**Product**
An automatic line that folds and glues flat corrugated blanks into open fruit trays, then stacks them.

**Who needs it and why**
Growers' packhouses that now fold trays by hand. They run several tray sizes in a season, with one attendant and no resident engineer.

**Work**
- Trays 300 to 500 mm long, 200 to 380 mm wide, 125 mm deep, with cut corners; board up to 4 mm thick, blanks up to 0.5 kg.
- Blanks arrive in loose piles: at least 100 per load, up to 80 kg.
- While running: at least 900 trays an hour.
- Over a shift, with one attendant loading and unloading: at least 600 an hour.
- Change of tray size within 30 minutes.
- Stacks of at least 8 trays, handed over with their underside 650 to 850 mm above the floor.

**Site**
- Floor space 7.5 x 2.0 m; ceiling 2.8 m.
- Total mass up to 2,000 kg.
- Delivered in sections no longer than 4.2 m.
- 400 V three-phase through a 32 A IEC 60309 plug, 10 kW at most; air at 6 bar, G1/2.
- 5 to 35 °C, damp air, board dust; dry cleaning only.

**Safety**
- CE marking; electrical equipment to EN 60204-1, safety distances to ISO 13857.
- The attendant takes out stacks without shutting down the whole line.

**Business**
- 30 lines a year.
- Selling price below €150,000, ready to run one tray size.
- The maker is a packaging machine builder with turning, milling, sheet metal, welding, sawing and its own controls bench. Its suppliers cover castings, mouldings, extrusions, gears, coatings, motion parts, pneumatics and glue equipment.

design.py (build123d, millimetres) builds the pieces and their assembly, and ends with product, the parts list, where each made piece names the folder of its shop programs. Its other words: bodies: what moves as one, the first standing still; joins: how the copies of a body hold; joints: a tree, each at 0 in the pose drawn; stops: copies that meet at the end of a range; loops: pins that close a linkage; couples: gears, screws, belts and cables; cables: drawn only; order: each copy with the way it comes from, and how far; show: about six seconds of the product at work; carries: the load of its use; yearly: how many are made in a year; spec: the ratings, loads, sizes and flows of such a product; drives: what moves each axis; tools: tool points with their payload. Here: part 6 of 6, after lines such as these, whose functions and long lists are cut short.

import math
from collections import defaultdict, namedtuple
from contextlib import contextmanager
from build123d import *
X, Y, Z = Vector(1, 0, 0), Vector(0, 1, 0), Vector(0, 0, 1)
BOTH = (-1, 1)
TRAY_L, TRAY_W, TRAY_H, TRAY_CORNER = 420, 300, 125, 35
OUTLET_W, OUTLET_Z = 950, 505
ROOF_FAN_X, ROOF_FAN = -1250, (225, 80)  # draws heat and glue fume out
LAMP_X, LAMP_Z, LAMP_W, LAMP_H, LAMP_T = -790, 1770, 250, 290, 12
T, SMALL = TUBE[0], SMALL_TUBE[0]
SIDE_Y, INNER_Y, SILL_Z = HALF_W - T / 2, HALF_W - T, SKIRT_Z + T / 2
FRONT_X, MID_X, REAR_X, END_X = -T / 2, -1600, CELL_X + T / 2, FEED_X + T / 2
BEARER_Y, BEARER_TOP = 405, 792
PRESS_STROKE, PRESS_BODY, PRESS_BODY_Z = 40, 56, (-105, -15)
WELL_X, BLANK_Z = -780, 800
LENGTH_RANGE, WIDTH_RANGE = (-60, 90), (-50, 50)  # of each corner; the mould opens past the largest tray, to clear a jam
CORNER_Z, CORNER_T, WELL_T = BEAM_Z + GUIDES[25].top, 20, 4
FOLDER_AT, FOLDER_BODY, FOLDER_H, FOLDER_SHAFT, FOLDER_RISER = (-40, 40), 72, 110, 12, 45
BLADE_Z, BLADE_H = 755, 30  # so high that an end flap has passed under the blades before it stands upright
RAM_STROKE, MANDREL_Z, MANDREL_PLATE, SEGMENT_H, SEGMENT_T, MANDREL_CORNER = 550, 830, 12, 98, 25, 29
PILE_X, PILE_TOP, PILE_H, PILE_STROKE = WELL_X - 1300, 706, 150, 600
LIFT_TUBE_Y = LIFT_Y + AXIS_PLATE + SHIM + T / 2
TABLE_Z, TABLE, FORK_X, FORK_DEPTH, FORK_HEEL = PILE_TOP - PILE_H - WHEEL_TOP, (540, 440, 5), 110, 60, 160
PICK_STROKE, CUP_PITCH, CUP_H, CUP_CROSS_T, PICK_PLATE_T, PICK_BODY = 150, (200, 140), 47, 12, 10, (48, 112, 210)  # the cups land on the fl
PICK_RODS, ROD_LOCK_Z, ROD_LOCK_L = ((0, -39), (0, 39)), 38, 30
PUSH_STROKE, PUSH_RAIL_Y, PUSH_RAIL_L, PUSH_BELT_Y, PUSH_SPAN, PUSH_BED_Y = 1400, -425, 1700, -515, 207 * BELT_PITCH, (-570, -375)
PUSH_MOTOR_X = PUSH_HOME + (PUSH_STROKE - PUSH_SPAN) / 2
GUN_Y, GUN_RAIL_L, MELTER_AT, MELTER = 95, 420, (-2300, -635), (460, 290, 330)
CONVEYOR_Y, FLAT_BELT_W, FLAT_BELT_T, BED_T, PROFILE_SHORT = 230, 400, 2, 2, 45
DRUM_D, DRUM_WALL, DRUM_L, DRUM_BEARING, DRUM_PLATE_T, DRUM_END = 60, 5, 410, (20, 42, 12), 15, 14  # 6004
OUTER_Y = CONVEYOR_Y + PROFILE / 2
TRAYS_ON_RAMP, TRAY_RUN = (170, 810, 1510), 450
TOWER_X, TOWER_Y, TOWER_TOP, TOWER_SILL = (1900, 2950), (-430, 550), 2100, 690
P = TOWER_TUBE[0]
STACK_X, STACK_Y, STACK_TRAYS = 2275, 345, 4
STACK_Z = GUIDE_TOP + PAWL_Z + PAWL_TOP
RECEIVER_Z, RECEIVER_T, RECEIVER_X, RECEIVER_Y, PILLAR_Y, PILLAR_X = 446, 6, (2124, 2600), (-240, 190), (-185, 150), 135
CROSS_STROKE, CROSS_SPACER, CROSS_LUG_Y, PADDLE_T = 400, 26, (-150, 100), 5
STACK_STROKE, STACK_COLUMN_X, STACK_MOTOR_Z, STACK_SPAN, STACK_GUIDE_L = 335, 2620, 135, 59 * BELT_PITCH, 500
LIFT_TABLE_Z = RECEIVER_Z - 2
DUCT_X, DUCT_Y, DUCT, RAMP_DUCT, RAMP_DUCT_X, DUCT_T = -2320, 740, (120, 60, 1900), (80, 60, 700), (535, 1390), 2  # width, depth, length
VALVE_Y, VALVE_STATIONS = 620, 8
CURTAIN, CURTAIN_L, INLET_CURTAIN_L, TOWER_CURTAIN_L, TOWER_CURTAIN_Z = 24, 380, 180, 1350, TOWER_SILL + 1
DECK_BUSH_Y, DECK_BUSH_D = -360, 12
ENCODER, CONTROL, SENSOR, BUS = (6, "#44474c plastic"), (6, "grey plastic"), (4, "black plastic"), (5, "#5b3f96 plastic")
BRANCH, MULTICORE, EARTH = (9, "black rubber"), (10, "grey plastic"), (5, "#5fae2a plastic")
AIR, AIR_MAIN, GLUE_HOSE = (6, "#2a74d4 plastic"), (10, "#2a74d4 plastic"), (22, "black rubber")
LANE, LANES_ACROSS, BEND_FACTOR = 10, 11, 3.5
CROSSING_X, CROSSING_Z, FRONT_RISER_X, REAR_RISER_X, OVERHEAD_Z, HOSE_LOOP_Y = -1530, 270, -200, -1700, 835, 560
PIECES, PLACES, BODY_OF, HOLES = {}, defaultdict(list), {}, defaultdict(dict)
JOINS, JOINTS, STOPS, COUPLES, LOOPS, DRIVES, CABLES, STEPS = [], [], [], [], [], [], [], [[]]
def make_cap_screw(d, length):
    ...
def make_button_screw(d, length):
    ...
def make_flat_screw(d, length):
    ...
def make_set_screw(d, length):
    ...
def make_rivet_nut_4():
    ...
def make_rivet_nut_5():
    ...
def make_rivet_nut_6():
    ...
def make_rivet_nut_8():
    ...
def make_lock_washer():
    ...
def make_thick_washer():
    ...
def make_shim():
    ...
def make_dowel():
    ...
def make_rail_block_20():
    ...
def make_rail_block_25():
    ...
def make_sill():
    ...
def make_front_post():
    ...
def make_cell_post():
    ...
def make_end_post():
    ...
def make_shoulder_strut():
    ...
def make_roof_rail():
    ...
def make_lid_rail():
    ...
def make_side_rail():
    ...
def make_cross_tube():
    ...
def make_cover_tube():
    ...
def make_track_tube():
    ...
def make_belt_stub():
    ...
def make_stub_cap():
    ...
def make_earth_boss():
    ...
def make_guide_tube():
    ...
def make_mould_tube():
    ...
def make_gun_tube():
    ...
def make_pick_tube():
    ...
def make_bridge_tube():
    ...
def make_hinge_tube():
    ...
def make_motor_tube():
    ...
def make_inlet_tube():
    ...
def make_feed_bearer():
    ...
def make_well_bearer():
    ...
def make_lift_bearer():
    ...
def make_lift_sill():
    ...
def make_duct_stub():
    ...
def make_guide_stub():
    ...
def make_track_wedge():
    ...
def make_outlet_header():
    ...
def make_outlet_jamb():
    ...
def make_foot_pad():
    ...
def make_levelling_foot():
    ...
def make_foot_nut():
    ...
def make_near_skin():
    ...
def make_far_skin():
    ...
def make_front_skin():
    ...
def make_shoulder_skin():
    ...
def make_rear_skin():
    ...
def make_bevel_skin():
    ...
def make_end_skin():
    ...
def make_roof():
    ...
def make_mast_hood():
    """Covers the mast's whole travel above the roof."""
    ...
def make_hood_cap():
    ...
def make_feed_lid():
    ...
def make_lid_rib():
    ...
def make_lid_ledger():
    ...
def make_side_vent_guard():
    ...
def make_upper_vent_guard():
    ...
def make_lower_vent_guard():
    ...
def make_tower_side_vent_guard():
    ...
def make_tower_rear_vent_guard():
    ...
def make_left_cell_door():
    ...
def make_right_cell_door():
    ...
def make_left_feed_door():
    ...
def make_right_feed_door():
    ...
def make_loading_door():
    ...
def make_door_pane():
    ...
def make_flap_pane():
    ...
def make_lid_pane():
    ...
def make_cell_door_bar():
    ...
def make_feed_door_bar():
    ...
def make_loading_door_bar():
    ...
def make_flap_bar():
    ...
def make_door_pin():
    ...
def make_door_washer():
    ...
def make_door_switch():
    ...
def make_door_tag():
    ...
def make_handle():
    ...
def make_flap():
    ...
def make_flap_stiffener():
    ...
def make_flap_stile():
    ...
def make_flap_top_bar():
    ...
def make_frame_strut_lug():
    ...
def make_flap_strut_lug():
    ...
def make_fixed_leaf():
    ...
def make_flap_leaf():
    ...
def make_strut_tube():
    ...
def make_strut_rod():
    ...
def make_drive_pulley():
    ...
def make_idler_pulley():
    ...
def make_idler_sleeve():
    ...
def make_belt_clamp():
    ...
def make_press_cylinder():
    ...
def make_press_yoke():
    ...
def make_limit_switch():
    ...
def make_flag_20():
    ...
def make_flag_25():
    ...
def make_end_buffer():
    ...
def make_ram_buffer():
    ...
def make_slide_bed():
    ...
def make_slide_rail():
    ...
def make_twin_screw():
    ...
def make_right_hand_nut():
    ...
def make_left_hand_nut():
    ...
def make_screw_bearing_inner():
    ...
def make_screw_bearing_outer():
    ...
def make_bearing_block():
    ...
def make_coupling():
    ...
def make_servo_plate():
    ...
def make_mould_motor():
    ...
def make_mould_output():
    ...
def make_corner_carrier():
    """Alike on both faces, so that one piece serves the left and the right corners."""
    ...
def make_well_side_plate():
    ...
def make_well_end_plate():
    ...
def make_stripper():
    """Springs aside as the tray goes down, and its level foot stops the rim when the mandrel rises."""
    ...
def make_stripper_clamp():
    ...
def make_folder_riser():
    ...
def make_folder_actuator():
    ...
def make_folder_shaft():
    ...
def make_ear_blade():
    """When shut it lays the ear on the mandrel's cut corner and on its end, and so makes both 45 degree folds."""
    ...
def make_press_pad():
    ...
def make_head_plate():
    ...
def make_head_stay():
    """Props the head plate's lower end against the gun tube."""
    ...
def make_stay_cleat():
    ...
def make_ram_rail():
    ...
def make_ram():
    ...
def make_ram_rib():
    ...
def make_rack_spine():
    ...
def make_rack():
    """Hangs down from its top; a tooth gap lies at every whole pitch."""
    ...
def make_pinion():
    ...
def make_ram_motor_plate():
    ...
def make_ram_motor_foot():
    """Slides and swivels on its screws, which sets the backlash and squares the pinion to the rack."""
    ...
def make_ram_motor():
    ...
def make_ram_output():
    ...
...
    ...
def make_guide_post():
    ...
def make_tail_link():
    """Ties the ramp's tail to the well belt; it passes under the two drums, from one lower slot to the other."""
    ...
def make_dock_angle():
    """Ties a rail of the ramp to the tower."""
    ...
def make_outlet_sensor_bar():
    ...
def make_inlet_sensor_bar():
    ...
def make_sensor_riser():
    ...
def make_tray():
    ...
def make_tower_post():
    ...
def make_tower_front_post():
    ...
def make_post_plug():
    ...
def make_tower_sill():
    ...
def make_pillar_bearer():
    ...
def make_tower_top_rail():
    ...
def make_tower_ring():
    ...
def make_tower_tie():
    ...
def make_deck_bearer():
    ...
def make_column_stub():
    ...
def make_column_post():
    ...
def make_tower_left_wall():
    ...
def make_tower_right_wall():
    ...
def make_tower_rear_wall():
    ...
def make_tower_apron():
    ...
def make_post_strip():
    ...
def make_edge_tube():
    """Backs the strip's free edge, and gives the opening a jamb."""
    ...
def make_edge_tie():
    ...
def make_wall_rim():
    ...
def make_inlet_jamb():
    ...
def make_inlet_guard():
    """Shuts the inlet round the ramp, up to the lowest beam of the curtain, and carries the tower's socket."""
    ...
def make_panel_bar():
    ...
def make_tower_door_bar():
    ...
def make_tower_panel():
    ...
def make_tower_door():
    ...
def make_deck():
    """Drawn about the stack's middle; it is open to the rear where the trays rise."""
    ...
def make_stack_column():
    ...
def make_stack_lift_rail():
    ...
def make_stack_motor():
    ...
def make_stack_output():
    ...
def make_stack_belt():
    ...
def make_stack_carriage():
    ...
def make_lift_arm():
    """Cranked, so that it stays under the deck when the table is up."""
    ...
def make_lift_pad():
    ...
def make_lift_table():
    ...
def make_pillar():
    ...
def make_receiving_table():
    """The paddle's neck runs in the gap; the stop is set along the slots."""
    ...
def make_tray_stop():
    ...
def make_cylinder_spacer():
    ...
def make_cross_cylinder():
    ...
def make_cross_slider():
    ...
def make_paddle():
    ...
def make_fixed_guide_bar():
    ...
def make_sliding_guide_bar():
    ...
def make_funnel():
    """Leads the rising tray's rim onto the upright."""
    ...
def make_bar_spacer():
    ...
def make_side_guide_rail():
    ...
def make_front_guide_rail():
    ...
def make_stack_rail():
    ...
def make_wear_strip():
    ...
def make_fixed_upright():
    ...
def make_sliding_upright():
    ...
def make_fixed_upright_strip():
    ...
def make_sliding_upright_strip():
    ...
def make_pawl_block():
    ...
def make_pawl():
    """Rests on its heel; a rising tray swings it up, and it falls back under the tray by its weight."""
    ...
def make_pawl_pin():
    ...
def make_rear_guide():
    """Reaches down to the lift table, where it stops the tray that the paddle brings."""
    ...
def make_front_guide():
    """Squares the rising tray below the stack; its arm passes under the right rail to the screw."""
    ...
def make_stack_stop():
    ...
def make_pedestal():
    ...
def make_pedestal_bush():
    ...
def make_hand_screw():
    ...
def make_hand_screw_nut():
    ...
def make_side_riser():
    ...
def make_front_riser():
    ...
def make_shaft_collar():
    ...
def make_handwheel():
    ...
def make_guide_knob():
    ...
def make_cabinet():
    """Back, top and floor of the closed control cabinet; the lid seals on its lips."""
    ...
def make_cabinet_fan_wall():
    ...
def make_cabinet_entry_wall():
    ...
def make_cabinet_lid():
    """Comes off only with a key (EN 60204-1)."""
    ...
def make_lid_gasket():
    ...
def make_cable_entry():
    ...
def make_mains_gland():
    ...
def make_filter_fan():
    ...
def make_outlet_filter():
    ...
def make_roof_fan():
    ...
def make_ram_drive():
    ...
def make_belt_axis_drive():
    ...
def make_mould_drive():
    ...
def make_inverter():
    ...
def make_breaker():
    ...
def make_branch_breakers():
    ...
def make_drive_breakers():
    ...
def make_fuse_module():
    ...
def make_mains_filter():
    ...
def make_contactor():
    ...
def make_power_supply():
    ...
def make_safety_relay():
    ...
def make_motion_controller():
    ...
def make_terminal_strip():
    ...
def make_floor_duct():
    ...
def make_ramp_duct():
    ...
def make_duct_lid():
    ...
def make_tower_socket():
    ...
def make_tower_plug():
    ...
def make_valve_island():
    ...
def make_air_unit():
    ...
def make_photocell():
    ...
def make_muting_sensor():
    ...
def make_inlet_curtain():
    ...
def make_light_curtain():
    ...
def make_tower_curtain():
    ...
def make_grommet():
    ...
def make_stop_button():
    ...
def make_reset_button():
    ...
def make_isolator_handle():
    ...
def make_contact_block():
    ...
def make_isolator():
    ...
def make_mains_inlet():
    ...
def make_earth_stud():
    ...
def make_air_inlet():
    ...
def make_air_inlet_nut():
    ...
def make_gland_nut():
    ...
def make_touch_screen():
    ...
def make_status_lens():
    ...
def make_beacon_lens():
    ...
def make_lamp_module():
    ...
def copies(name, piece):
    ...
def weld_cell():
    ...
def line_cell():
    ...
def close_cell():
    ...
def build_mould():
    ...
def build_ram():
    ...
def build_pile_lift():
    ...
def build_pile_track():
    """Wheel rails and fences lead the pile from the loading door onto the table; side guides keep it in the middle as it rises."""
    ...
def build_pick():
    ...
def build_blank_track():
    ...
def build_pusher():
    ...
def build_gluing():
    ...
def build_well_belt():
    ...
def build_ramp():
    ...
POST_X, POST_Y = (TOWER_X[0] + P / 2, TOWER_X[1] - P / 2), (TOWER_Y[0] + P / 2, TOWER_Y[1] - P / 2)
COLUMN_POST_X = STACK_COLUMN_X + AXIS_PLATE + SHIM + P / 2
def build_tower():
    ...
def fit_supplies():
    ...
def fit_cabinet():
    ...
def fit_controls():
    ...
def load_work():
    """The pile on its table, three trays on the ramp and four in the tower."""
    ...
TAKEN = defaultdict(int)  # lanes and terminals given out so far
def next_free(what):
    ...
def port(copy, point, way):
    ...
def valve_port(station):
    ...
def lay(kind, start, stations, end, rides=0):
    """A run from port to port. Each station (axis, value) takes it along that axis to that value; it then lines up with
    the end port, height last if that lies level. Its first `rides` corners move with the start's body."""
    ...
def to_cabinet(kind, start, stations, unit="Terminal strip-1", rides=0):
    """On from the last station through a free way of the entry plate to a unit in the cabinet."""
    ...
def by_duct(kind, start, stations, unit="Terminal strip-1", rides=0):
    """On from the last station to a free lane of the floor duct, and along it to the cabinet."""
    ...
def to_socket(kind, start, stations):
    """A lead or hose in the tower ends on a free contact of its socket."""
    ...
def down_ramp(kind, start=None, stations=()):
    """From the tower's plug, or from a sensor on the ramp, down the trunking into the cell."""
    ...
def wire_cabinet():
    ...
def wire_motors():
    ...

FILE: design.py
def wire_sensors():
    def switch(k):
        return port(f"Limit switch-{k}", (0, 0, 0), -Z)

    def door_switch(k):
        return port(f"Door switch-{k}", (0, 12, 22), Z)

    def photocell(k):
        return port(f"Photocell-{k}", (0, 0, 36), Z)

    def muting(k):
        return port(f"Muting sensor-{k}", (0, -10, 20), -Y)

    def contacts(k):
        return port(f"Contact block-{k}", (0, 0, -45), -Z)

    rear, front = [(X, REAR_RISER_X)], [(X, FRONT_RISER_X + 50), (Y, 690), (Z, CROSSING_Z - 20), (X, -740)]
    across, overhead = [(Z, CROSSING_Z - 20), (X, CROSSING_X + 35)], [(X, PUSH_MOTOR_X - 160), (Z, OVERHEAD_Z), (Y, DUCT_Y - 70)]
    runs = [(switch(1), rear), (switch(2), rear), (switch(3), [(Y, LIFT_TUBE_Y)]), (switch(4), [(Y, LIFT_TUBE_Y), (Z, 280)]), (switch(6), [(Z, 710), (X, CROSSING_X + 35), (Z, CROSSING_Z - 40)]),
            (photocell(2), [(Z, 660), (X, CROSSING_X)]), (photocell(3), rear),
            *((port(f"Glue gun-{k}", (34, 0, 45), X), [(X, CROSSING_X + 70), (Z, 1100), (Y, 170), *rear]) for k in (1, 2)),
            (door_switch(2), [(Z, 620), (Y, -770), *across]), (door_switch(3), [(Z, 620)]), (door_switch(6), [(Z, 950), *front]),
            (port("Light curtain-1", (CURTAIN / 2, 0, CURTAIN_L), Z), [(Z, OUTLET_Z + 15), (Y, 540), *front]), (port("Light curtain-2", (CURTAIN, 0, CURTAIN_L / 2), X), front),
            (contacts(1), front), (contacts(2), [(Y, -780), *across]), (contacts(3), [(Y, 785), *rear]), (contacts(4), [(Y, 795), *rear]),
            (port("Roof fan-1", (-ROOF_FAN[0] / 2, 0, 60), -X), rear),
            (port("Lamp module-1", (0, 0, 10), Z), [(Y, -780), *rear]), (port("Lamp module-2", (0, 0, 10), Z), [(Z, LAMP_Z + 10), *rear])]
    for k, (start, stations) in enumerate(runs):
        axis, value = stations[-1]
        by_duct(SENSOR, start, [*stations[:-1], (axis, value + k % 6 * 5)])
    by_duct(CONTROL, port("Touch screen-1", (0, -60, -40), -Z), [(Y, 790), (X, REAR_RISER_X - 15)], "Motion controller-1")
    by_duct(CONTROL, port("Valve island-1", (110, -55, 17), -Y), [(Z, 860)], "Motion controller-1")
    by_duct(SENSOR, port("Valve island-1", (98, -55, 17), -Y), [(Z, 850)], "Safety relay-3")  # the tower zone's dump valve
    by_duct(BRANCH, port("Melter-1", (MELTER[0] / 2, 0, 70), X), [(X, CROSSING_X + 70), (Z, CROSSING_Z + 20)], "Branch breakers-1")
    by_duct(CONTROL, port("Melter-1", (MELTER[0] / 2, -90, 70), X), [(X, CROSSING_X + 85), (Z, CROSSING_Z + 20)], "Motion controller-1")
    to_cabinet(SENSOR, switch(5), [(Z, 750), (Y, -600), *overhead])
    to_cabinet(SENSOR, door_switch(4), [(Z, 220), (Y, -780), (Z, SILL_Z), (Y, 790), (Z, 220)])
    to_cabinet(SENSOR, door_switch(5), [(Z, 228), (Y, 790)])
    to_cabinet(SENSOR, door_switch(7), [(Z, 225), (Y, -455), (X, END_X + 130), (Z, OVERHEAD_Z - 20), (Y, DUCT_Y - 40)])
    to_cabinet(SENSOR, port("Air unit-1", (65, 70, 60), Z), [(X, END_X + 150), (Y, DUCT_Y - 50)])
    for k in (5, 6):
        to_cabinet(SENSOR, contacts(k), [(X, END_X + 10 * k), (Y, DUCT_Y + 30 - 10 * k)])
    for k in (1, 2):
        lay(SENSOR, muting(k), [(Y, 360 + 10 * k)], port("Light curtain-2", (CURTAIN, 0, 90 + 20 * k), X))
    for k in (3, 4):  # outside the tower; they reach its curtain through the safety multicore
        by_duct(*down_ramp(SENSOR, muting(k), [(Y, OUTER_Y + 85 + 5 * k), (X, TOWER_X[0] - 170)]))
    for k in (5, 6):
        lay(SENSOR, muting(k), [], port("Inlet curtain-2", (CURTAIN / 2, CURTAIN / 2, 20 * k), Y))  # behind its beams
    lay(SENSOR, contacts(8), [(X, TOWER_X[0] + 70)], contacts(7))
    for _ in ("signals", "safety"):
        by_duct(*down_ramp(MULTICORE))
    behind = [(X, COLUMN_POST_X + 60), (Y, TOWER_Y[1] - 65), (Z, 280)]
    for start, stations in ((switch(7), behind), (switch(8), behind), (door_switch(1), [(Z, 210), (X, 2800), (Y, 0)]),
                            (contacts(7), [(X, TOWER_X[0] + 2 * P), (Y, DECK_BUSH_Y), (Z, 150), (Y, 20)]),
                            (port("Photocell-1", (0, -10, 20), -Y), [(X, RECEIVER_X[1] + 25), (Z, 200), (Y, 10)]), (photocell(4), [(Z, 2000), (X, 2560), (Z, 750), (Y, TOWER_Y[1] - P - 5), (Z, 290)]),
                            *((port(f"Tower curtain-{k}", (CURTAIN / 2, -side * CURTAIN / 2, 12), -Y * side), [(Y, DECK_BUSH_Y), (Z, 140), (Y, 20)]) for k, side in enumerate(BOTH, 1)),
                            *((port(f"Inlet curtain-{k}", (CURTAIN / 2, 0, 0), -Z), [(Z, 135), (X, POST_X[0] + 50), (Y, y)]) for k, y in enumerate((40, 450), 1))):
        to_socket(SENSOR, start, stations)


def lay_hoses():
    def to_island(kind, start, stations, station, rides=0):
        """A hose to its valve, or the lead of two reed switches to an input socket."""
        if kind == AIR:
            end = valve_port(station)
            lay(kind, start, [*stations, (X, CROSSING_X + 70 + TAKEN[station] * LANE)], end, rides)
        else:
            end = port("Valve island-1", (16 * next_free("inputs") - 110, -55, 17), -Y)
            lay(kind, start, [*stations, (X, CROSSING_X + 130), (Y, end.at.Y), (Z, 880)], end, rides)

    lay(AIR_MAIN, port("Air inlet-1", (0, 0, 0), -Z), [(X, END_X + 65), (Z, BEARER_TOP - T / 2)], port("Air unit-1", (-100, 0, 35), -X))
    lay(AIR_MAIN, port("Air unit-1", (65, 0, 70), Z), [(X, END_X + 180), (Z, OVERHEAD_Z + 5), (Y, INNER_Y - 30), (X, REAR_RISER_X + 50), (Z, 1110), (Y, 650)], port("Valve island-1", (30, 55, 17), Y))
    for n, (kind, back) in enumerate(((AIR, (-12, 0, -14)), (AIR, (12, 0, -14)), (SENSOR, (0, 20, 0)))):
        fittings = [port(f"Press cylinder-{k + 1}", Vector(back) + Z * PRESS_BODY_Z[0], -Z) for k in range(6)]
        for k, (sy, sx) in enumerate((sy, sx) for sy in BOTH for sx in BOTH):
            x, loop = fittings[k].at.X + sx * (back[2] + 39 + 8 * n), (Y, sy * (HOSE_LOOP_Y + 8 * n + 24 * (sx > 0)))
            side = (FOLDER_BODY / 2 + 10, 0, 25 * n - 65) if kind == AIR else (FOLDER_BODY / 2 - 2, 0, 10 - FOLDER_H)
            to_island(kind, port(f"Folder actuator-{k + 1}", side, X), [loop, (Z, CROSSING_Z + 70)], int(sy > 0), 1)
            to_island(kind, fittings[k], [(X, x), (Z, CORNER_Z + 55), (X, x - sx * 70), loop, (X, WELL_X + sx * 110), (Z, CROSSING_Z + 50)], 2 + (sy > 0), 5)
        near, far = fittings[4:]
        to_island(kind, near, [(Y, -BEARER_Y - 95 - 8 * n), (X, REAR_RISER_X), (Z, CROSSING_Z + 90)], 4)
        to_island(kind, far, [(Y, BEARER_Y + 95 + 8 * n), (Z, 1130 + 8 * n)], 4)
        to_island(kind, port("Pick cylinder-1", (PICK_BODY[0] / 2, 20 * n - 20, PICK_BODY[2]), X), [], 5)
        cap = port("Cross cylinder-1", (0, (-70, CROSS_STROKE + 30, 120)[n], -40), -Z)
        to_socket(kind, cap, [(Z, 290 + 8 * n), (Y, 30)])
        to_island(*down_ramp(kind), 6)
    rod_lock = port("Pick cylinder-1", (PICK_BODY[0] / 2 + ROD_LOCK_L, 0, ROD_LOCK_Z), X)
    lay(AIR, rod_lock, [(X, PILE_X + 60), (Z, 1170)], port("Valve island-1", (-30, 55, 17), Y))  # the supply gallery keeps it open until the air is dumped
    for k in range(4):
        stem = port(f"Suction cup-{k + 1}", (0, 0, CUP_H + 12), Z)
        to_island(AIR, stem, [(Z, stem.at.Z + 24), (X, PILE_X + 150 + 8 * k), (Z, 1200 + 8 * k)], VALVE_STATIONS, 3)
    to_island(AIR, port("Melter-1", (MELTER[0] / 2, 100, 220), X), [], 7)  # drives the pump
    for k, side in enumerate(BOTH, 1):
        outlet = port("Melter-1", (MELTER[0] / 2 + 20, -side * 50, 120), X)
        lay(GLUE_HOSE, outlet, [(X, -1880), (Z, 1290 + side * 20)], port(f"Glue gun-{k}", (20, 0, 60), Z))
        to_island(AIR, port(f"Glue gun-{k}", (40, 0, -90), X), [], 7)  # sprays the glue


def lay_cables():
    wire_cabinet()
    wire_motors()
    wire_sensors()
    lay_hoses()


# The order of assembly
weld_cell()
line_cell()
fit_supplies()
fit_cabinet()
build_well_belt()
build_mould()
build_ram()
build_pile_lift()
build_pile_track()
build_pick()
build_pusher()
build_blank_track()
build_gluing()
build_ramp()
build_tower()
fit_controls()
load_work()
close_cell()
lay_cables()

if __name__ == "__main__":
    assembly = Compound(children=[
        *copies("Sill", make_sill()),  # Sill
        *copies("Cross tube", make_cross_tube()),  # Cross tube
        *copies("Track tube", make_track_tube()),  # Track tube
        *copies("Guide tube", make_guide_tube()),  # Guide tube
        *copies("Lift sill", make_lift_sill()),  # Lift sill
        *copies("Duct stub", make_duct_stub()),  # Duct stub
        *copies("Guide stub", make_guide_stub()),  # Guide stub
        *copies("Track wedge", make_track_wedge()),  # Track wedge
        *copies("Earth boss", make_earth_boss()),  # Earth boss
        *copies("Belt stub", make_belt_stub()),  # Belt stub
        *copies("Stub cap", make_stub_cap()),  # Stub cap
        *copies("Foot pad", make_foot_pad()),  # Foot pad
        *copies("Front post", make_front_post()),  # Front post
        *copies("Cell post", make_cell_post()),  # Cell post
        *copies("End post", make_end_post()),  # End post
        *copies("Side rail", make_side_rail()),  # Side rail
        *copies("Mould tube", make_mould_tube()),  # Mould tube
        *copies("Outlet header", make_outlet_header()),  # Outlet header
        *copies("Outlet jamb", make_outlet_jamb()),  # Outlet jamb
        *copies("Inlet tube", make_inlet_tube()),  # Inlet tube
        *copies("Feed bearer", make_feed_bearer()),  # Feed bearer
        *copies("Well bearer", make_well_bearer()),  # Well bearer
        *copies("Frame strut lug", make_frame_strut_lug()),  # Frame strut lug
        *copies("Lift bearer", make_lift_bearer()),  # Lift bearer
        *copies("Lid rail", make_lid_rail()),  # Lid rail
        *copies("Cover tube", make_cover_tube()),  # Cover tube
        *copies("Lid ledger", make_lid_ledger()),  # Lid ledger
        *copies("Gun tube", make_gun_tube()),  # Gun tube
        *copies("Pick tube", make_pick_tube()),  # Pick tube
        *copies("Hinge tube", make_hinge_tube()),  # Hinge tube
        *copies("Bridge tube", make_bridge_tube()),  # Bridge tube
        *copies("Shoulder strut", make_shoulder_strut()),  # Shoulder strut
        *copies("Roof rail", make_roof_rail()),  # Roof rail
        *copies("Motor tube", make_motor_tube()),  # Motor tube
        *copies("Near skin", make_near_skin()),  # Near skin
        *copies("Cell door bar", make_cell_door_bar()),  # Cell door bar
        *copies("Feed door bar", make_feed_door_bar()),  # Feed door bar
        *copies("Far skin", make_far_skin()),  # Far skin
        *copies("Front skin", make_front_skin()),  # Front skin
        *copies("Flap bar", make_flap_bar()),  # Flap bar
        *copies("End skin", make_end_skin()),  # End skin
        *copies("Loading door bar", make_loading_door_bar()),  # Loading door bar
        *copies("Rear skin", make_rear_skin()),  # Rear skin
        *copies("Shoulder skin", make_shoulder_skin()),  # Shoulder skin
        *copies("Bevel skin", make_bevel_skin()),  # Bevel skin
        *copies("Levelling foot", make_levelling_foot()),  # Levelling foot
        *copies("Foot nut", make_foot_nut()),  # Foot nut
        *copies("Side vent guard", make_side_vent_guard()),  # Side vent guard
        *copies("Upper vent guard", make_upper_vent_guard()),  # Upper vent guard
        *copies("Lower vent guard", make_lower_vent_guard()),  # Lower vent guard
        *copies("Mains inlet", make_mains_inlet()),  # Mains inlet
        *copies("Air inlet", make_air_inlet()),  # Air inlet
        *copies("Air inlet nut", make_air_inlet_nut()),  # Air inlet nut
        *copies("Isolator handle", make_isolator_handle()),  # Isolator handle
        *copies("Isolator", make_isolator()),  # Isolator
        *copies("Earth stud", make_earth_stud()),  # Earth stud
        *copies("Cabinet", make_cabinet()),  # Cabinet
        *copies("Cabinet fan wall", make_cabinet_fan_wall()),  # Cabinet fan wall
        *copies("Cabinet entry wall", make_cabinet_entry_wall()),  # Cabinet entry wall
        *copies("Filter fan", make_filter_fan()),  # Filter fan
        *copies("Outlet filter", make_outlet_filter()),  # Outlet filter
        *copies("Cable entry", make_cable_entry()),  # Cable entry
        *copies("Mains gland", make_mains_gland()),  # Mains gland
        *copies("Gland nut", make_gland_nut()),  # Gland nut
        *copies("Grommet", make_grommet()),  # Grommet
        *copies("Power supply", make_power_supply()),  # Power supply
        *copies("Rivet nut 4", make_rivet_nut_4()),  # Rivet nut 4
        *copies("Fuse module", make_fuse_module()),  # Fuse module
        *copies("Inverter", make_inverter()),  # Inverter
        *copies("Mould drive", make_mould_drive()),  # Mould drive
        *copies("Belt axis drive", make_belt_axis_drive()),  # Belt axis drive
        *copies("Ram drive", make_ram_drive()),  # Ram drive
        *copies("Breaker", make_breaker()),  # Breaker
        *copies("Mains filter", make_mains_filter()),  # Mains filter
        *copies("Branch breakers", make_branch_breakers()),  # Branch breakers
        *copies("Contactor", make_contactor()),  # Contactor
        *copies("Safety relay", make_safety_relay()),  # Safety relay
        *copies("Motion controller", make_motion_controller()),  # Motion controller
        *copies("Drive breakers", make_drive_breakers()),  # Drive breakers
        *copies("Terminal strip", make_terminal_strip()),  # Terminal strip
        *copies("Rivet nut 6", make_rivet_nut_6()),  # Rivet nut 6
        *copies("Cabinet lid", make_cabinet_lid()),  # Cabinet lid
        *copies("Lid gasket", make_lid_gasket()),  # Lid gasket
        *copies("Rivet nut 5", make_rivet_nut_5()),  # Rivet nut 5
        *copies("Floor duct", make_floor_duct()),  # Floor duct
        *copies("Well belt rail", make_well_belt_rail()),  # Well belt rail
        *copies("Well belt bed", make_well_belt_bed()),  # Well belt bed
        *copies("Slot nut", make_slot_nut()),  # Slot nut
        *copies("Drum shell", make_drum_shell()),  # Drum shell
        *copies("Drum stub", make_drum_stub()),  # Drum stub
        *copies("Drive stub", make_drive_stub()),  # Drive stub
        *copies("Drum bearing inner", make_drum_bearing_inner()),  # Drum bearing inner
        *copies("Drum bearing outer", make_drum_bearing_outer()),  # Drum bearing outer
        *copies("Drum plate", make_drum_plate()),  # Drum plate
        *copies("Drive plate", make_drive_plate()),  # Drive plate
        *copies("Drum key", make_drum_key()),  # Drum key
        *copies("Jack block", make_jack_block()),  # Jack block
        *copies("Jack nut", make_jack_nut()),  # Jack nut
        *copies("Well belt band", make_well_belt_band()),  # Well belt band
        *copies("Belt motor", make_belt_motor()),  # Belt motor
        *copies("Belt motor hub", make_belt_motor_hub()),  # Belt motor hub
        *copies("Outlet sensor bar", make_outlet_sensor_bar()),  # Outlet sensor bar
        *copies("Muting sensor", make_muting_sensor()),  # Muting sensor
        *copies("Sensor riser", make_sensor_riser()),  # Sensor riser
        *copies("Slide bed", make_slide_bed()),  # Slide bed
        *copies("Slide rail", make_slide_rail()),  # Slide rail
        *copies("Rail block 25", make_rail_block_25()),  # Rail block 25
        *copies("Twin screw", make_twin_screw()),  # Twin screw
        *copies("Left hand nut", make_left_hand_nut()),  # Left hand nut
        *copies("Right hand nut", make_right_hand_nut()),  # Right hand nut
        *copies("Screw bearing inner", make_screw_bearing_inner()),  # Screw bearing inner
        *copies("Screw bearing outer", make_screw_bearing_outer()),  # Screw bearing outer
        *copies("Bearing block", make_bearing_block()),  # Bearing block
        *copies("Coupling", make_coupling()),  # Coupling
        *copies("Servo plate", make_servo_plate()),  # Servo plate
        *copies("Mould motor", make_mould_motor()),  # Mould motor
        *copies("Mould output", make_mould_output()),  # Mould output
        *copies("Lock washer", make_lock_washer()),  # Lock washer
        *copies("Corner carrier", make_corner_carrier()),  # Corner carrier
        *copies("Folder riser", make_folder_riser()),  # Folder riser
        *copies("Folder actuator", make_folder_actuator()),  # Folder actuator
        *copies("Folder shaft", make_folder_shaft()),  # Folder shaft
        *copies("Ear blade", make_ear_blade()),  # Ear blade
        *copies("Well side plate", make_well_side_plate()),  # Well side plate
        *copies("Stripper", make_stripper()),  # Stripper
        *copies("Stripper clamp", make_stripper_clamp()),  # Stripper clamp
        *copies("Well end plate", make_well_end_plate()),  # Well end plate
        *copies("Press cylinder", make_press_cylinder()),  # Press cylinder
        *copies("Press yoke", make_press_yoke()),  # Press yoke
        *copies("Press pad", make_press_pad()),  # Press pad
        *copies("Ram motor plate", make_ram_motor_plate()),  # Ram motor plate
        *copies("Ram motor foot", make_ram_motor_foot()),  # Ram motor foot
        *copies("Rivet nut 8", make_rivet_nut_8()),  # Rivet nut 8
        *copies("Thick washer", make_thick_washer()),  # Thick washer
        *copies("Ram motor", make_ram_motor()),  # Ram motor
        *copies("Ram output", make_ram_output()),  # Ram output
        *copies("Head plate", make_head_plate()),  # Head plate
        *copies("Ram rail", make_ram_rail()),  # Ram rail
        *copies("Ram buffer", make_ram_buffer()),  # Ram buffer
        *copies("End buffer", make_end_buffer()),  # End buffer
        *copies("Limit switch", make_limit_switch()),  # Limit switch
        *copies("Ram", make_ram()),  # Ram
        *copies("Flag 25", make_flag_25()),  # Flag 25
        *copies("Ram rib", make_ram_rib()),  # Ram rib
        *copies("Dowel", make_dowel()),  # Dowel
        *copies("Rack spine", make_rack_spine()),  # Rack spine
        *copies("Rack", make_rack()),  # Rack
        *copies("Shim", make_shim()),  # Shim
        *copies("Head stay", make_head_stay()),  # Head stay
        *copies("Stay cleat", make_stay_cleat()),  # Stay cleat
        *copies("Mandrel sole", make_mandrel_sole()),  # Mandrel sole
        *copies("Mandrel corner", make_mandrel_corner()),  # Mandrel corner
        *copies("Mandrel top", make_mandrel_top()),  # Mandrel top
        *copies("Pinion", make_pinion()),  # Pinion
        *copies("Pile column", make_pile_column()),  # Pile column
        *copies("Pile motor", make_pile_motor()),  # Pile motor
        *copies("Pile output", make_pile_output()),  # Pile output
        *copies("Drive pulley", make_drive_pulley()),  # Drive pulley
        *copies("Idler sleeve", make_idler_sleeve()),  # Idler sleeve
        *copies("Idler pulley", make_idler_pulley()),  # Idler pulley
        *copies("Pile belt", make_pile_belt()),  # Pile belt
        *copies("Belt clamp", make_belt_clamp()),  # Belt clamp
        *copies("Pile rail", make_pile_rail()),  # Pile rail
        *copies("Rail block 20", make_rail_block_20()),  # Rail block 20
        *copies("Pile guide", make_pile_guide()),  # Pile guide
        *copies("Pile carriage", make_pile_carriage()),  # Pile carriage
        *copies("Pile fork", make_pile_fork()),  # Pile fork
        *copies("Pile table", make_pile_table()),  # Pile table
        *copies("Table wheel rail", make_table_wheel_rail()),  # Table wheel rail
        *copies("Flag 20", make_flag_20()),  # Flag 20
        *copies("Pile side guide", make_pile_side_guide()),  # Pile side guide
        *copies("Pile fence", make_pile_fence()),  # Pile fence
        *copies("Wheel rail", make_wheel_rail()),  # Wheel rail
        *copies("Pick plate", make_pick_plate()),  # Pick plate
        *copies("Pick cylinder", make_pick_cylinder()),  # Pick cylinder
        *copies("Pick yoke", make_pick_yoke()),  # Pick yoke
        *copies("Cup cross", make_cup_cross()),  # Cup cross
        *copies("Suction cup", make_suction_cup()),  # Suction cup
        *copies("Pusher bed", make_pusher_bed()),  # Pusher bed
        *copies("Pusher rail", make_pusher_rail()),  # Pusher rail
        *copies("Pusher motor", make_pusher_motor()),  # Pusher motor
        *copies("Pusher output", make_pusher_output()),  # Pusher output
        *copies("Pusher belt", make_pusher_belt()),  # Pusher belt
        *copies("Pusher arm", make_pusher_arm()),  # Pusher arm
        *copies("Pusher dog", make_pusher_dog()),  # Pusher dog
        *copies("Centre skid", make_centre_skid()),  # Centre skid
        *copies("Gate slide", make_gate_slide()),  # Gate slide
        *copies("Gate", make_gate()),  # Gate
        *copies("Gate ledge", make_gate_ledge()),  # Gate ledge
        *copies("Rail post", make_rail_post()),  # Rail post
        *copies("Blank rail", make_blank_rail()),  # Blank rail
        *copies("Rail foot", make_rail_foot()),  # Rail foot
        *copies("Hold down", make_hold_down()),  # Hold down
        *copies("Blank stop", make_blank_stop()),  # Blank stop
        *copies("Gun rail", make_gun_rail()),  # Gun rail
        *copies("Gun insulator", make_gun_insulator()),  # Gun insulator
        *copies("Glue gun", make_glue_gun()),  # Glue gun
        *copies("Melter shelf", make_melter_shelf()),  # Melter shelf
        *copies("Melter", make_melter()),  # Melter
        *copies("Ramp rail", make_ramp_rail()),  # Ramp rail
        *copies("Ramp bed", make_ramp_bed()),  # Ramp bed
        *copies("Ramp band", make_ramp_band()),  # Ramp band
        *copies("Ramp duct", make_ramp_duct()),  # Ramp duct
        *copies("Duct lid", make_duct_lid()),  # Duct lid
        *copies("Inlet sensor bar", make_inlet_sensor_bar()),  # Inlet sensor bar
        *copies("Short leg", make_short_leg()),  # Short leg
        *copies("Leg plate", make_leg_plate()),  # Leg plate
        *copies("Conveyor foot", make_conveyor_foot()),  # Conveyor foot
        *copies("Conveyor foot nut", make_conveyor_foot_nut()),  # Conveyor foot nut
        *copies("Cross brace", make_cross_brace()),  # Cross brace
        *copies("Tall leg", make_tall_leg()),  # Tall leg
        *copies("Long brace", make_long_brace()),  # Long brace
        *copies("Guide post", make_guide_post()),  # Guide post
        *copies("Side guide", make_side_guide()),  # Side guide
        *copies("Tail link", make_tail_link()),  # Tail link
        *copies("Tower front post", make_tower_front_post()),  # Tower front post
        *copies("Tower tie", make_tower_tie()),  # Tower tie
        *copies("Deck bearer", make_deck_bearer()),  # Deck bearer
        *copies("Tower post", make_tower_post()),  # Tower post
        *copies("Tower sill", make_tower_sill()),  # Tower sill
        *copies("Tower ring", make_tower_ring()),  # Tower ring
        *copies("Pillar bearer", make_pillar_bearer()),  # Pillar bearer
        *copies("Tower top rail", make_tower_top_rail()),  # Tower top rail
        *copies("Column stub", make_column_stub()),  # Column stub
        *copies("Column post", make_column_post()),  # Column post
        *copies("Inlet jamb", make_inlet_jamb()),  # Inlet jamb
        *copies("Tower left wall", make_tower_left_wall()),  # Tower left wall
        *copies("Tower right wall", make_tower_right_wall()),  # Tower right wall
        *copies("Tower door bar", make_tower_door_bar()),  # Tower door bar
        *copies("Tower rear wall", make_tower_rear_wall()),  # Tower rear wall
        *copies("Tower apron", make_tower_apron()),  # Tower apron
        *copies("Panel bar", make_panel_bar()),  # Panel bar
        *copies("Edge tie", make_edge_tie()),  # Edge tie
        *copies("Edge tube", make_edge_tube()),  # Edge tube
        *copies("Post strip", make_post_strip()),  # Post strip
        *copies("Wall rim", make_wall_rim()),  # Wall rim
        *copies("Post plug", make_post_plug()),  # Post plug
        *copies("Tower side vent guard", make_tower_side_vent_guard()),  # Tower side vent guard
        *copies("Tower rear vent guard", make_tower_rear_vent_guard()),  # Tower rear vent guard
        *copies("Door switch", make_door_switch()),  # Door switch
        *copies("Tower door", make_tower_door()),  # Tower door
        *copies("Door tag", make_door_tag()),  # Door tag
        *copies("Handle", make_handle()),  # Handle
        *copies("Door washer", make_door_washer()),  # Door washer
        *copies("Door pin", make_door_pin()),  # Door pin
        *copies("Inlet curtain", make_inlet_curtain()),  # Inlet curtain
        *copies("Pillar", make_pillar()),  # Pillar
        *copies("Cross cylinder", make_cross_cylinder()),  # Cross cylinder
        *copies("Cross slider", make_cross_slider()),  # Cross slider
        *copies("Paddle", make_paddle()),  # Paddle
        *copies("Cylinder spacer", make_cylinder_spacer()),  # Cylinder spacer
        *copies("Receiving table", make_receiving_table()),  # Receiving table
        *copies("Tray stop", make_tray_stop()),  # Tray stop
        *copies("Photocell", make_photocell()),  # Photocell
        *copies("Stack column", make_stack_column()),  # Stack column
        *copies("Stack motor", make_stack_motor()),  # Stack motor
        *copies("Stack output", make_stack_output()),  # Stack output
        *copies("Stack belt", make_stack_belt()),  # Stack belt
        *copies("Stack lift rail", make_stack_lift_rail()),  # Stack lift rail
        *copies("Stack carriage", make_stack_carriage()),  # Stack carriage
        *copies("Lift arm", make_lift_arm()),  # Lift arm
        *copies("Lift pad", make_lift_pad()),  # Lift pad
        *copies("Lift table", make_lift_table()),  # Lift table
        *copies("Deck", make_deck()),  # Deck
        *copies("Bar spacer", make_bar_spacer()),  # Bar spacer
        *copies("Fixed guide bar", make_fixed_guide_bar()),  # Fixed guide bar
        *copies("Fixed upright", make_fixed_upright()),  # Fixed upright
        *copies("Funnel", make_funnel()),  # Funnel
        *copies("Fixed upright strip", make_fixed_upright_strip()),  # Fixed upright strip
        *copies("Stack rail", make_stack_rail()),  # Stack rail
        *copies("Wear strip", make_wear_strip()),  # Wear strip
        *copies("Pawl block", make_pawl_block()),  # Pawl block
        *copies("Pawl", make_pawl()),  # Pawl
        *copies("Pawl pin", make_pawl_pin()),  # Pawl pin
        *copies("Side guide rail", make_side_guide_rail()),  # Side guide rail
        *copies("Front guide rail", make_front_guide_rail()),  # Front guide rail

        *copies("Front guide", make_front_guide()),  # Front guide
        *copies("Sliding guide bar", make_sliding_guide_bar()),  # Sliding guide bar
        *copies("Sliding upright", make_sliding_upright()),  # Sliding upright
        *copies("Sliding upright strip", make_sliding_upright_strip()),  # Sliding upright strip
        *copies("Side riser", make_side_riser()),  # Side riser
        *copies("Pedestal", make_pedestal()),  # Pedestal
        *copies("Pedestal bush", make_pedestal_bush()),  # Pedestal bush
        *copies("Hand screw", make_hand_screw()),  # Hand screw
        *copies("Hand screw nut", make_hand_screw_nut()),  # Hand screw nut
        *copies("Shaft collar", make_shaft_collar()),  # Shaft collar
        *copies("Handwheel", make_handwheel()),  # Handwheel
        *copies("Front riser", make_front_riser()),  # Front riser
        *copies("Guide knob", make_guide_knob()),  # Guide knob
        *copies("Stack stop", make_stack_stop()),  # Stack stop
        *copies("Rear guide", make_rear_guide()),  # Rear guide
        *copies("Tower panel", make_tower_panel()),  # Tower panel
        *copies("Inlet guard", make_inlet_guard()),  # Inlet guard
        *copies("Dock angle", make_dock_angle()),  # Dock angle
        *copies("Tower socket", make_tower_socket()),  # Tower socket
        *copies("Tower plug", make_tower_plug()),  # Tower plug
        *copies("Stop button", make_stop_button()),  # Stop button
        *copies("Contact block", make_contact_block()),  # Contact block
        *copies("Reset button", make_reset_button()),  # Reset button
        *copies("Valve island", make_valve_island()),  # Valve island
        *copies("Air unit", make_air_unit()),  # Air unit
        *copies("Touch screen", make_touch_screen()),  # Touch screen
        *copies("Light curtain", make_light_curtain()),  # Light curtain
        *copies("Tower curtain", make_tower_curtain()),  # Tower curtain
        *copies("Status lens", make_status_lens()),  # Status lens
        *copies("Lamp module", make_lamp_module()),  # Lamp module
        *copies("Blank pile", make_blank_pile()),  # Blank pile
        *copies("Tray", make_tray()),  # Tray
        *copies("Left cell door", make_left_cell_door()),  # Left cell door
        *copies("Door pane", make_door_pane()),  # Door pane
        *copies("Right cell door", make_right_cell_door()),  # Right cell door
        *copies("Left feed door", make_left_feed_door()),  # Left feed door
        *copies("Right feed door", make_right_feed_door()),  # Right feed door
        *copies("Flap", make_flap()),  # Flap
        *copies("Flap stiffener", make_flap_stiffener()),  # Flap stiffener
        *copies("Flap top bar", make_flap_top_bar()),  # Flap top bar
        *copies("Flap stile", make_flap_stile()),  # Flap stile
        *copies("Flap strut lug", make_flap_strut_lug()),  # Flap strut lug
        *copies("Flap pane", make_flap_pane()),  # Flap pane
        *copies("Fixed leaf", make_fixed_leaf()),  # Fixed leaf
        *copies("Flap leaf", make_flap_leaf()),  # Flap leaf
        *copies("Strut rod", make_strut_rod()),  # Strut rod
        *copies("Strut tube", make_strut_tube()),  # Strut tube
        *copies("Loading door", make_loading_door()),  # Loading door
        *copies("Feed lid", make_feed_lid()),  # Feed lid
        *copies("Lid rib", make_lid_rib()),  # Lid rib
        *copies("Lid pane", make_lid_pane()),  # Lid pane
        *copies("Roof", make_roof()),  # Roof
        *copies("Mast hood", make_mast_hood()),  # Mast hood
        *copies("Hood cap", make_hood_cap()),  # Hood cap
        *copies("Beacon lens", make_beacon_lens()),  # Beacon lens
        *copies("Roof fan", make_roof_fan()),  # Roof fan
        *copies("Button screw M4x6", make_button_screw(4, 6)),  # Button screw M4x6
        *copies("Button screw M4x8", make_button_screw(4, 8)),  # Button screw M4x8
        *copies("Button screw M4x10", make_button_screw(4, 10)),  # Button screw M4x10
        *copies("Button screw M4x12", make_button_screw(4, 12)),  # Button screw M4x12
        *copies("Button screw M4x16", make_button_screw(4, 16)),  # Button screw M4x16
        *copies("Button screw M4x25", make_button_screw(4, 25)),  # Button screw M4x25
        *copies("Button screw M5x12", make_button_screw(5, 12)),  # Button screw M5x12
        *copies("Button screw M5x16", make_button_screw(5, 16)),  # Button screw M5x16
        *copies("Button screw M5x20", make_button_screw(5, 20)),  # Button screw M5x20
        *copies("Button screw M6x10", make_button_screw(6, 10)),  # Button screw M6x10
        *copies("Button screw M6x12", make_button_screw(6, 12)),  # Button screw M6x12
        *copies("Button screw M6x14", make_button_screw(6, 14)),  # Button screw M6x14
        *copies("Button screw M6x16", make_button_screw(6, 16)),  # Button screw M6x16
        *copies("Button screw M6x20", make_button_screw(6, 20)),  # Button screw M6x20
        *copies("Button screw M8x25", make_button_screw(8, 25)),  # Button screw M8x25
        *copies("Button screw M8x55", make_button_screw(8, 55)),  # Button screw M8x55
        *copies("Button screw M8x60", make_button_screw(8, 60)),  # Button screw M8x60
        *copies("Cap screw M4x20", make_cap_screw(4, 20)),  # Cap screw M4x20
        *copies("Cap screw M4x35", make_cap_screw(4, 35)),  # Cap screw M4x35
        *copies("Cap screw M5x12", make_cap_screw(5, 12)),  # Cap screw M5x12
        *copies("Cap screw M5x16", make_cap_screw(5, 16)),  # Cap screw M5x16
        *copies("Cap screw M5x18", make_cap_screw(5, 18)),  # Cap screw M5x18
        *copies("Cap screw M5x25", make_cap_screw(5, 25)),  # Cap screw M5x25
        *copies("Cap screw M6x20", make_cap_screw(6, 20)),  # Cap screw M6x20
        *copies("Cap screw M6x25", make_cap_screw(6, 25)),  # Cap screw M6x25
        *copies("Cap screw M6x30", make_cap_screw(6, 30)),  # Cap screw M6x30
        *copies("Cap screw M6x35", make_cap_screw(6, 35)),  # Cap screw M6x35
        *copies("Cap screw M6x45", make_cap_screw(6, 45)),  # Cap screw M6x45
        *copies("Cap screw M6x55", make_cap_screw(6, 55)),  # Cap screw M6x55
        *copies("Cap screw M6x60", make_cap_screw(6, 60)),  # Cap screw M6x60
        *copies("Cap screw M6x65", make_cap_screw(6, 65)),  # Cap screw M6x65
        *copies("Cap screw M6x75", make_cap_screw(6, 75)),  # Cap screw M6x75
        *copies("Cap screw M6x110", make_cap_screw(6, 110)),  # Cap screw M6x110
        *copies("Cap screw M6x120", make_cap_screw(6, 120)),  # Cap screw M6x120
        *copies("Cap screw M8x25", make_cap_screw(8, 25)),  # Cap screw M8x25
        *copies("Cap screw M8x30", make_cap_screw(8, 30)),  # Cap screw M8x30
        *copies("Cap screw M8x35", make_cap_screw(8, 35)),  # Cap screw M8x35
        *copies("Cap screw M8x40", make_cap_screw(8, 40)),  # Cap screw M8x40
        *copies("Cap screw M8x45", make_cap_screw(8, 45)),  # Cap screw M8x45
        *copies("Cap screw M8x55", make_cap_screw(8, 55)),  # Cap screw M8x55
        *copies("Cap screw M8x120", make_cap_screw(8, 120)),  # Cap screw M8x120
        *copies("Cap screw M10x25", make_cap_screw(10, 25)),  # Cap screw M10x25
        *copies("Flat screw M4x10", make_flat_screw(4, 10)),  # Flat screw M4x10
        *copies("Flat screw M4x16", make_flat_screw(4, 16)),  # Flat screw M4x16
        *copies("Flat screw M5x12", make_flat_screw(5, 12)),  # Flat screw M5x12
        *copies("Flat screw M5x16", make_flat_screw(5, 16)),  # Flat screw M5x16
        *copies("Flat screw M5x25", make_flat_screw(5, 25)),  # Flat screw M5x25
        *copies("Flat screw M5x40", make_flat_screw(5, 40)),  # Flat screw M5x40
        *copies("Flat screw M6x16", make_flat_screw(6, 16)),  # Flat screw M6x16
        *copies("Flat screw M6x20", make_flat_screw(6, 20)),  # Flat screw M6x20
        *copies("Flat screw M6x25", make_flat_screw(6, 25)),  # Flat screw M6x25
        *copies("Flat screw M6x35", make_flat_screw(6, 35)),  # Flat screw M6x35
        *copies("Set screw M5x5", make_set_screw(5, 5)),  # Set screw M5x5
        *copies("Set screw M5x8", make_set_screw(5, 8)),  # Set screw M5x8
        *copies("Set screw M5x10", make_set_screw(5, 10)),  # Set screw M5x10
        *copies("Set screw M5x16", make_set_screw(5, 16)),  # Set screw M5x16
    ])


def every(kind, value):
    return {d["joint"]: value for d in DRIVES if d["joint"].startswith(kind)}


BELT_TURN, STACK_RISE = round(math.degrees(TRAY_RUN / (DRUM_D / 2 + FLAT_BELT_T / 2))), LIFT_TABLE_Z + STACK_STROKE - STACK_Z
PAWL_ZONE = (125, 195)  # of the lift's stroke: the rim turns the pawls, at 200 mm/s so that the stack is not thrown
# the change parts and the guides take a fitter some 20 minutes more.
CYCLE = [
    (0.5, {"mould width": WIDTH_RANGE[1], **every("mould length", LENGTH_RANGE[1]), "pile lift": -300}),  # change of size, fresh pile
    (0.5, {**every("mould", 0), "pile lift": 0, **every("gate", -PRESS_STROKE)}),
    (0.3, {"pick": -PICK_STROKE}),  # take the top blank
    (0.3, {"pick": 0}),
    (0.2, every("gate", 0)),
    (0.6, {"pusher": PUSH_STROKE, "cross pusher": CROSS_STROKE}),  # under the glue guns to the well
    (0.5, {"pusher": 0, "cross pusher": 0, "mandrel": BLADE_Z - TRAY_H // 2 - MANDREL_Z}),  # the sides rise
    (0.3, {**every("folder", 90), "stack lift": PAWL_ZONE[0]}),  # the ears fold in
    (0.35, {"mandrel": CORNER_Z - (PRESS_BODY + TRAY_H) // 2 - MANDREL_Z, "stack lift": PAWL_ZONE[1]}),  # the ends rise
    (0.2, {**every("press", PRESS_STROKE), "stack lift": STACK_STROKE - STACK_RISE}),
    (0.3, {"stack lift": STACK_STROKE, "stack": STACK_RISE}),  # the glue sets
    (0.2, {**every("press", 0), **every("folder", 0), "stack lift": STACK_STROKE - STACK_RISE, "stack": 0}),
    (0.5, {"mandrel": -RAM_STROKE, "stack lift": 0}),  # past the strippers
    (0.3, {"mandrel": -RAM_STROKE}),  # a loose tray settles on the belt
    (1.3, {"mandrel": 0, "well belt": BELT_TURN, "ramp": BELT_TURN, **{f"tray {k + 1}": TRAY_RUN for k in range(len(TRAYS_ON_RAMP))}}),
]

product = {
    "name": "Tray forming and stacking line",
    "yearly": 30,

    "pieces": PIECES,
    "bodies": {body: [copy for copy, home in BODY_OF.items() if home == body] for body in dict.fromkeys(BODY_OF.values())},
    "joins": JOINS,
    "joints": JOINTS,
    "stops": STOPS,
    "loops": LOOPS,
    "couples": COUPLES,
    "drives": DRIVES,
    "tools": [{"on": "Mandrel sole-1", "at": [WELL_X, 0, MANDREL_Z], "payload_kg": 0.5},
              {"on": "Cup cross-1", "at": [PILE_X, 0, PILE_TOP + PICK_STROKE], "payload_kg": 0.5},
              {"on": "Pile table-1", "at": [PILE_X, 0, TABLE_Z], "payload_kg": 80},
              {"on": "Lift table-1", "at": [STACK_X, STACK_Y, LIFT_TABLE_Z], "payload_kg": 10}],
    "carries": [{"on": ["Pile table-1"], "newtons": 800}, {"on": ["Lift table-1"], "newtons": 100}],
    # Supply rails; all switchgear is in the closed cabinet, which its filter fan keeps within 8 K of the room
    #   400 V three-phase, 25 A, 4 mm2: inlet, isolator, breaker C25, filter, branch breakers; earth from the inlet to a stud on the cell,
    #     the terminal strip, and studs on tower and ramp
    #   400 V and 230 V for the drives, 16 A, 2.5 mm2: breaker C16, two contactors in series, drive breakers; then 1.5 mm2 to each drive,
    #     behind C10 (ram, pusher, stack lift) or C4 (each mould drive, the inverters)
    #   400 V for the melter, 5 A, 1.5 mm2: from breaker C6; it feeds the guns' heaters and sensors through cores in the glue hoses
    #   24 V, 10 A: breaker C4, power supply, fuse module; 4 A channel (0.75 mm2) for the drives' logic and brakes, 2 A channels (0.34 mm2)
    #     for controller and screen, safety relays, valves, sensors, lamps and the two fans; 8.5 A in all
    #   air, 6 bar: inlet, service unit with dump valve, valve island; its valves feed folders (2), presses (2), gates, pick,
    #     cross pusher (in the second pressure zone), and glue pump with guns; its ejector the cups; its supply gallery the pick's rod lock
    # Motors; each servo has a power lead (with the brake pair) and an encoder lead to its drive
    #   ram, 1.5 kW, 14 A peak, brake: Ram drive, 4 x 1.5 mm2
    #   pusher, and stack lift with brake, 750 W, 15 A peak: Belt axis drives 1 and 2, 4 x 1.5 mm2
    #   two width and two length servos, 200 W, 5 A peak: Mould drives 1 to 4, 4 x 0.75 mm2
    #   pile lift, 1.1 A: Inverter 1, 7 x 1 mm2, two cores from its brake relay to the brake; well belt and ramp: Inverters 2 and 3, 4 x 1 mm2
    # Inputs, to the terminal strip: 8 limit switches, 4 reset buttons, pressure switch
    # Outputs: valve island, two dump valves, two gun valves, two lamps, roof fan; touch screen and melter talk to the controller
    # Safety: a relay first has its drives brake under power, within 0.1 s, and then takes their torque off and lets the brakes fall
    #   relay 1, the 4 stop buttons (outlet, screen, loading door, tower): trips both zones, and alone opens the contactors
    #   relay 2, the cell: 6 door switches and the outlet curtain; stops the cell's 8 drives and dumps the air, whereupon the pick's rod lock holds
    #   relay 3, the tower: its door switch, inlet curtain and front curtain; stops stack lift and ramp and dumps the cross pusher's air.
    #     While a stack is taken out, the cell finishes its tray and waits under power; the reset button on the tower sends it on
    #   2 muting sensors let a tray through the outlet curtain, and 4 through the inlet curtain
    "cables": CABLES,
    "order": STEPS[0],
    "show": [{"move": move, "seconds": seconds} for seconds, move in CYCLE],
    "spec": {"grams": 1660000, "volts": 400, "watts": 10000},
}
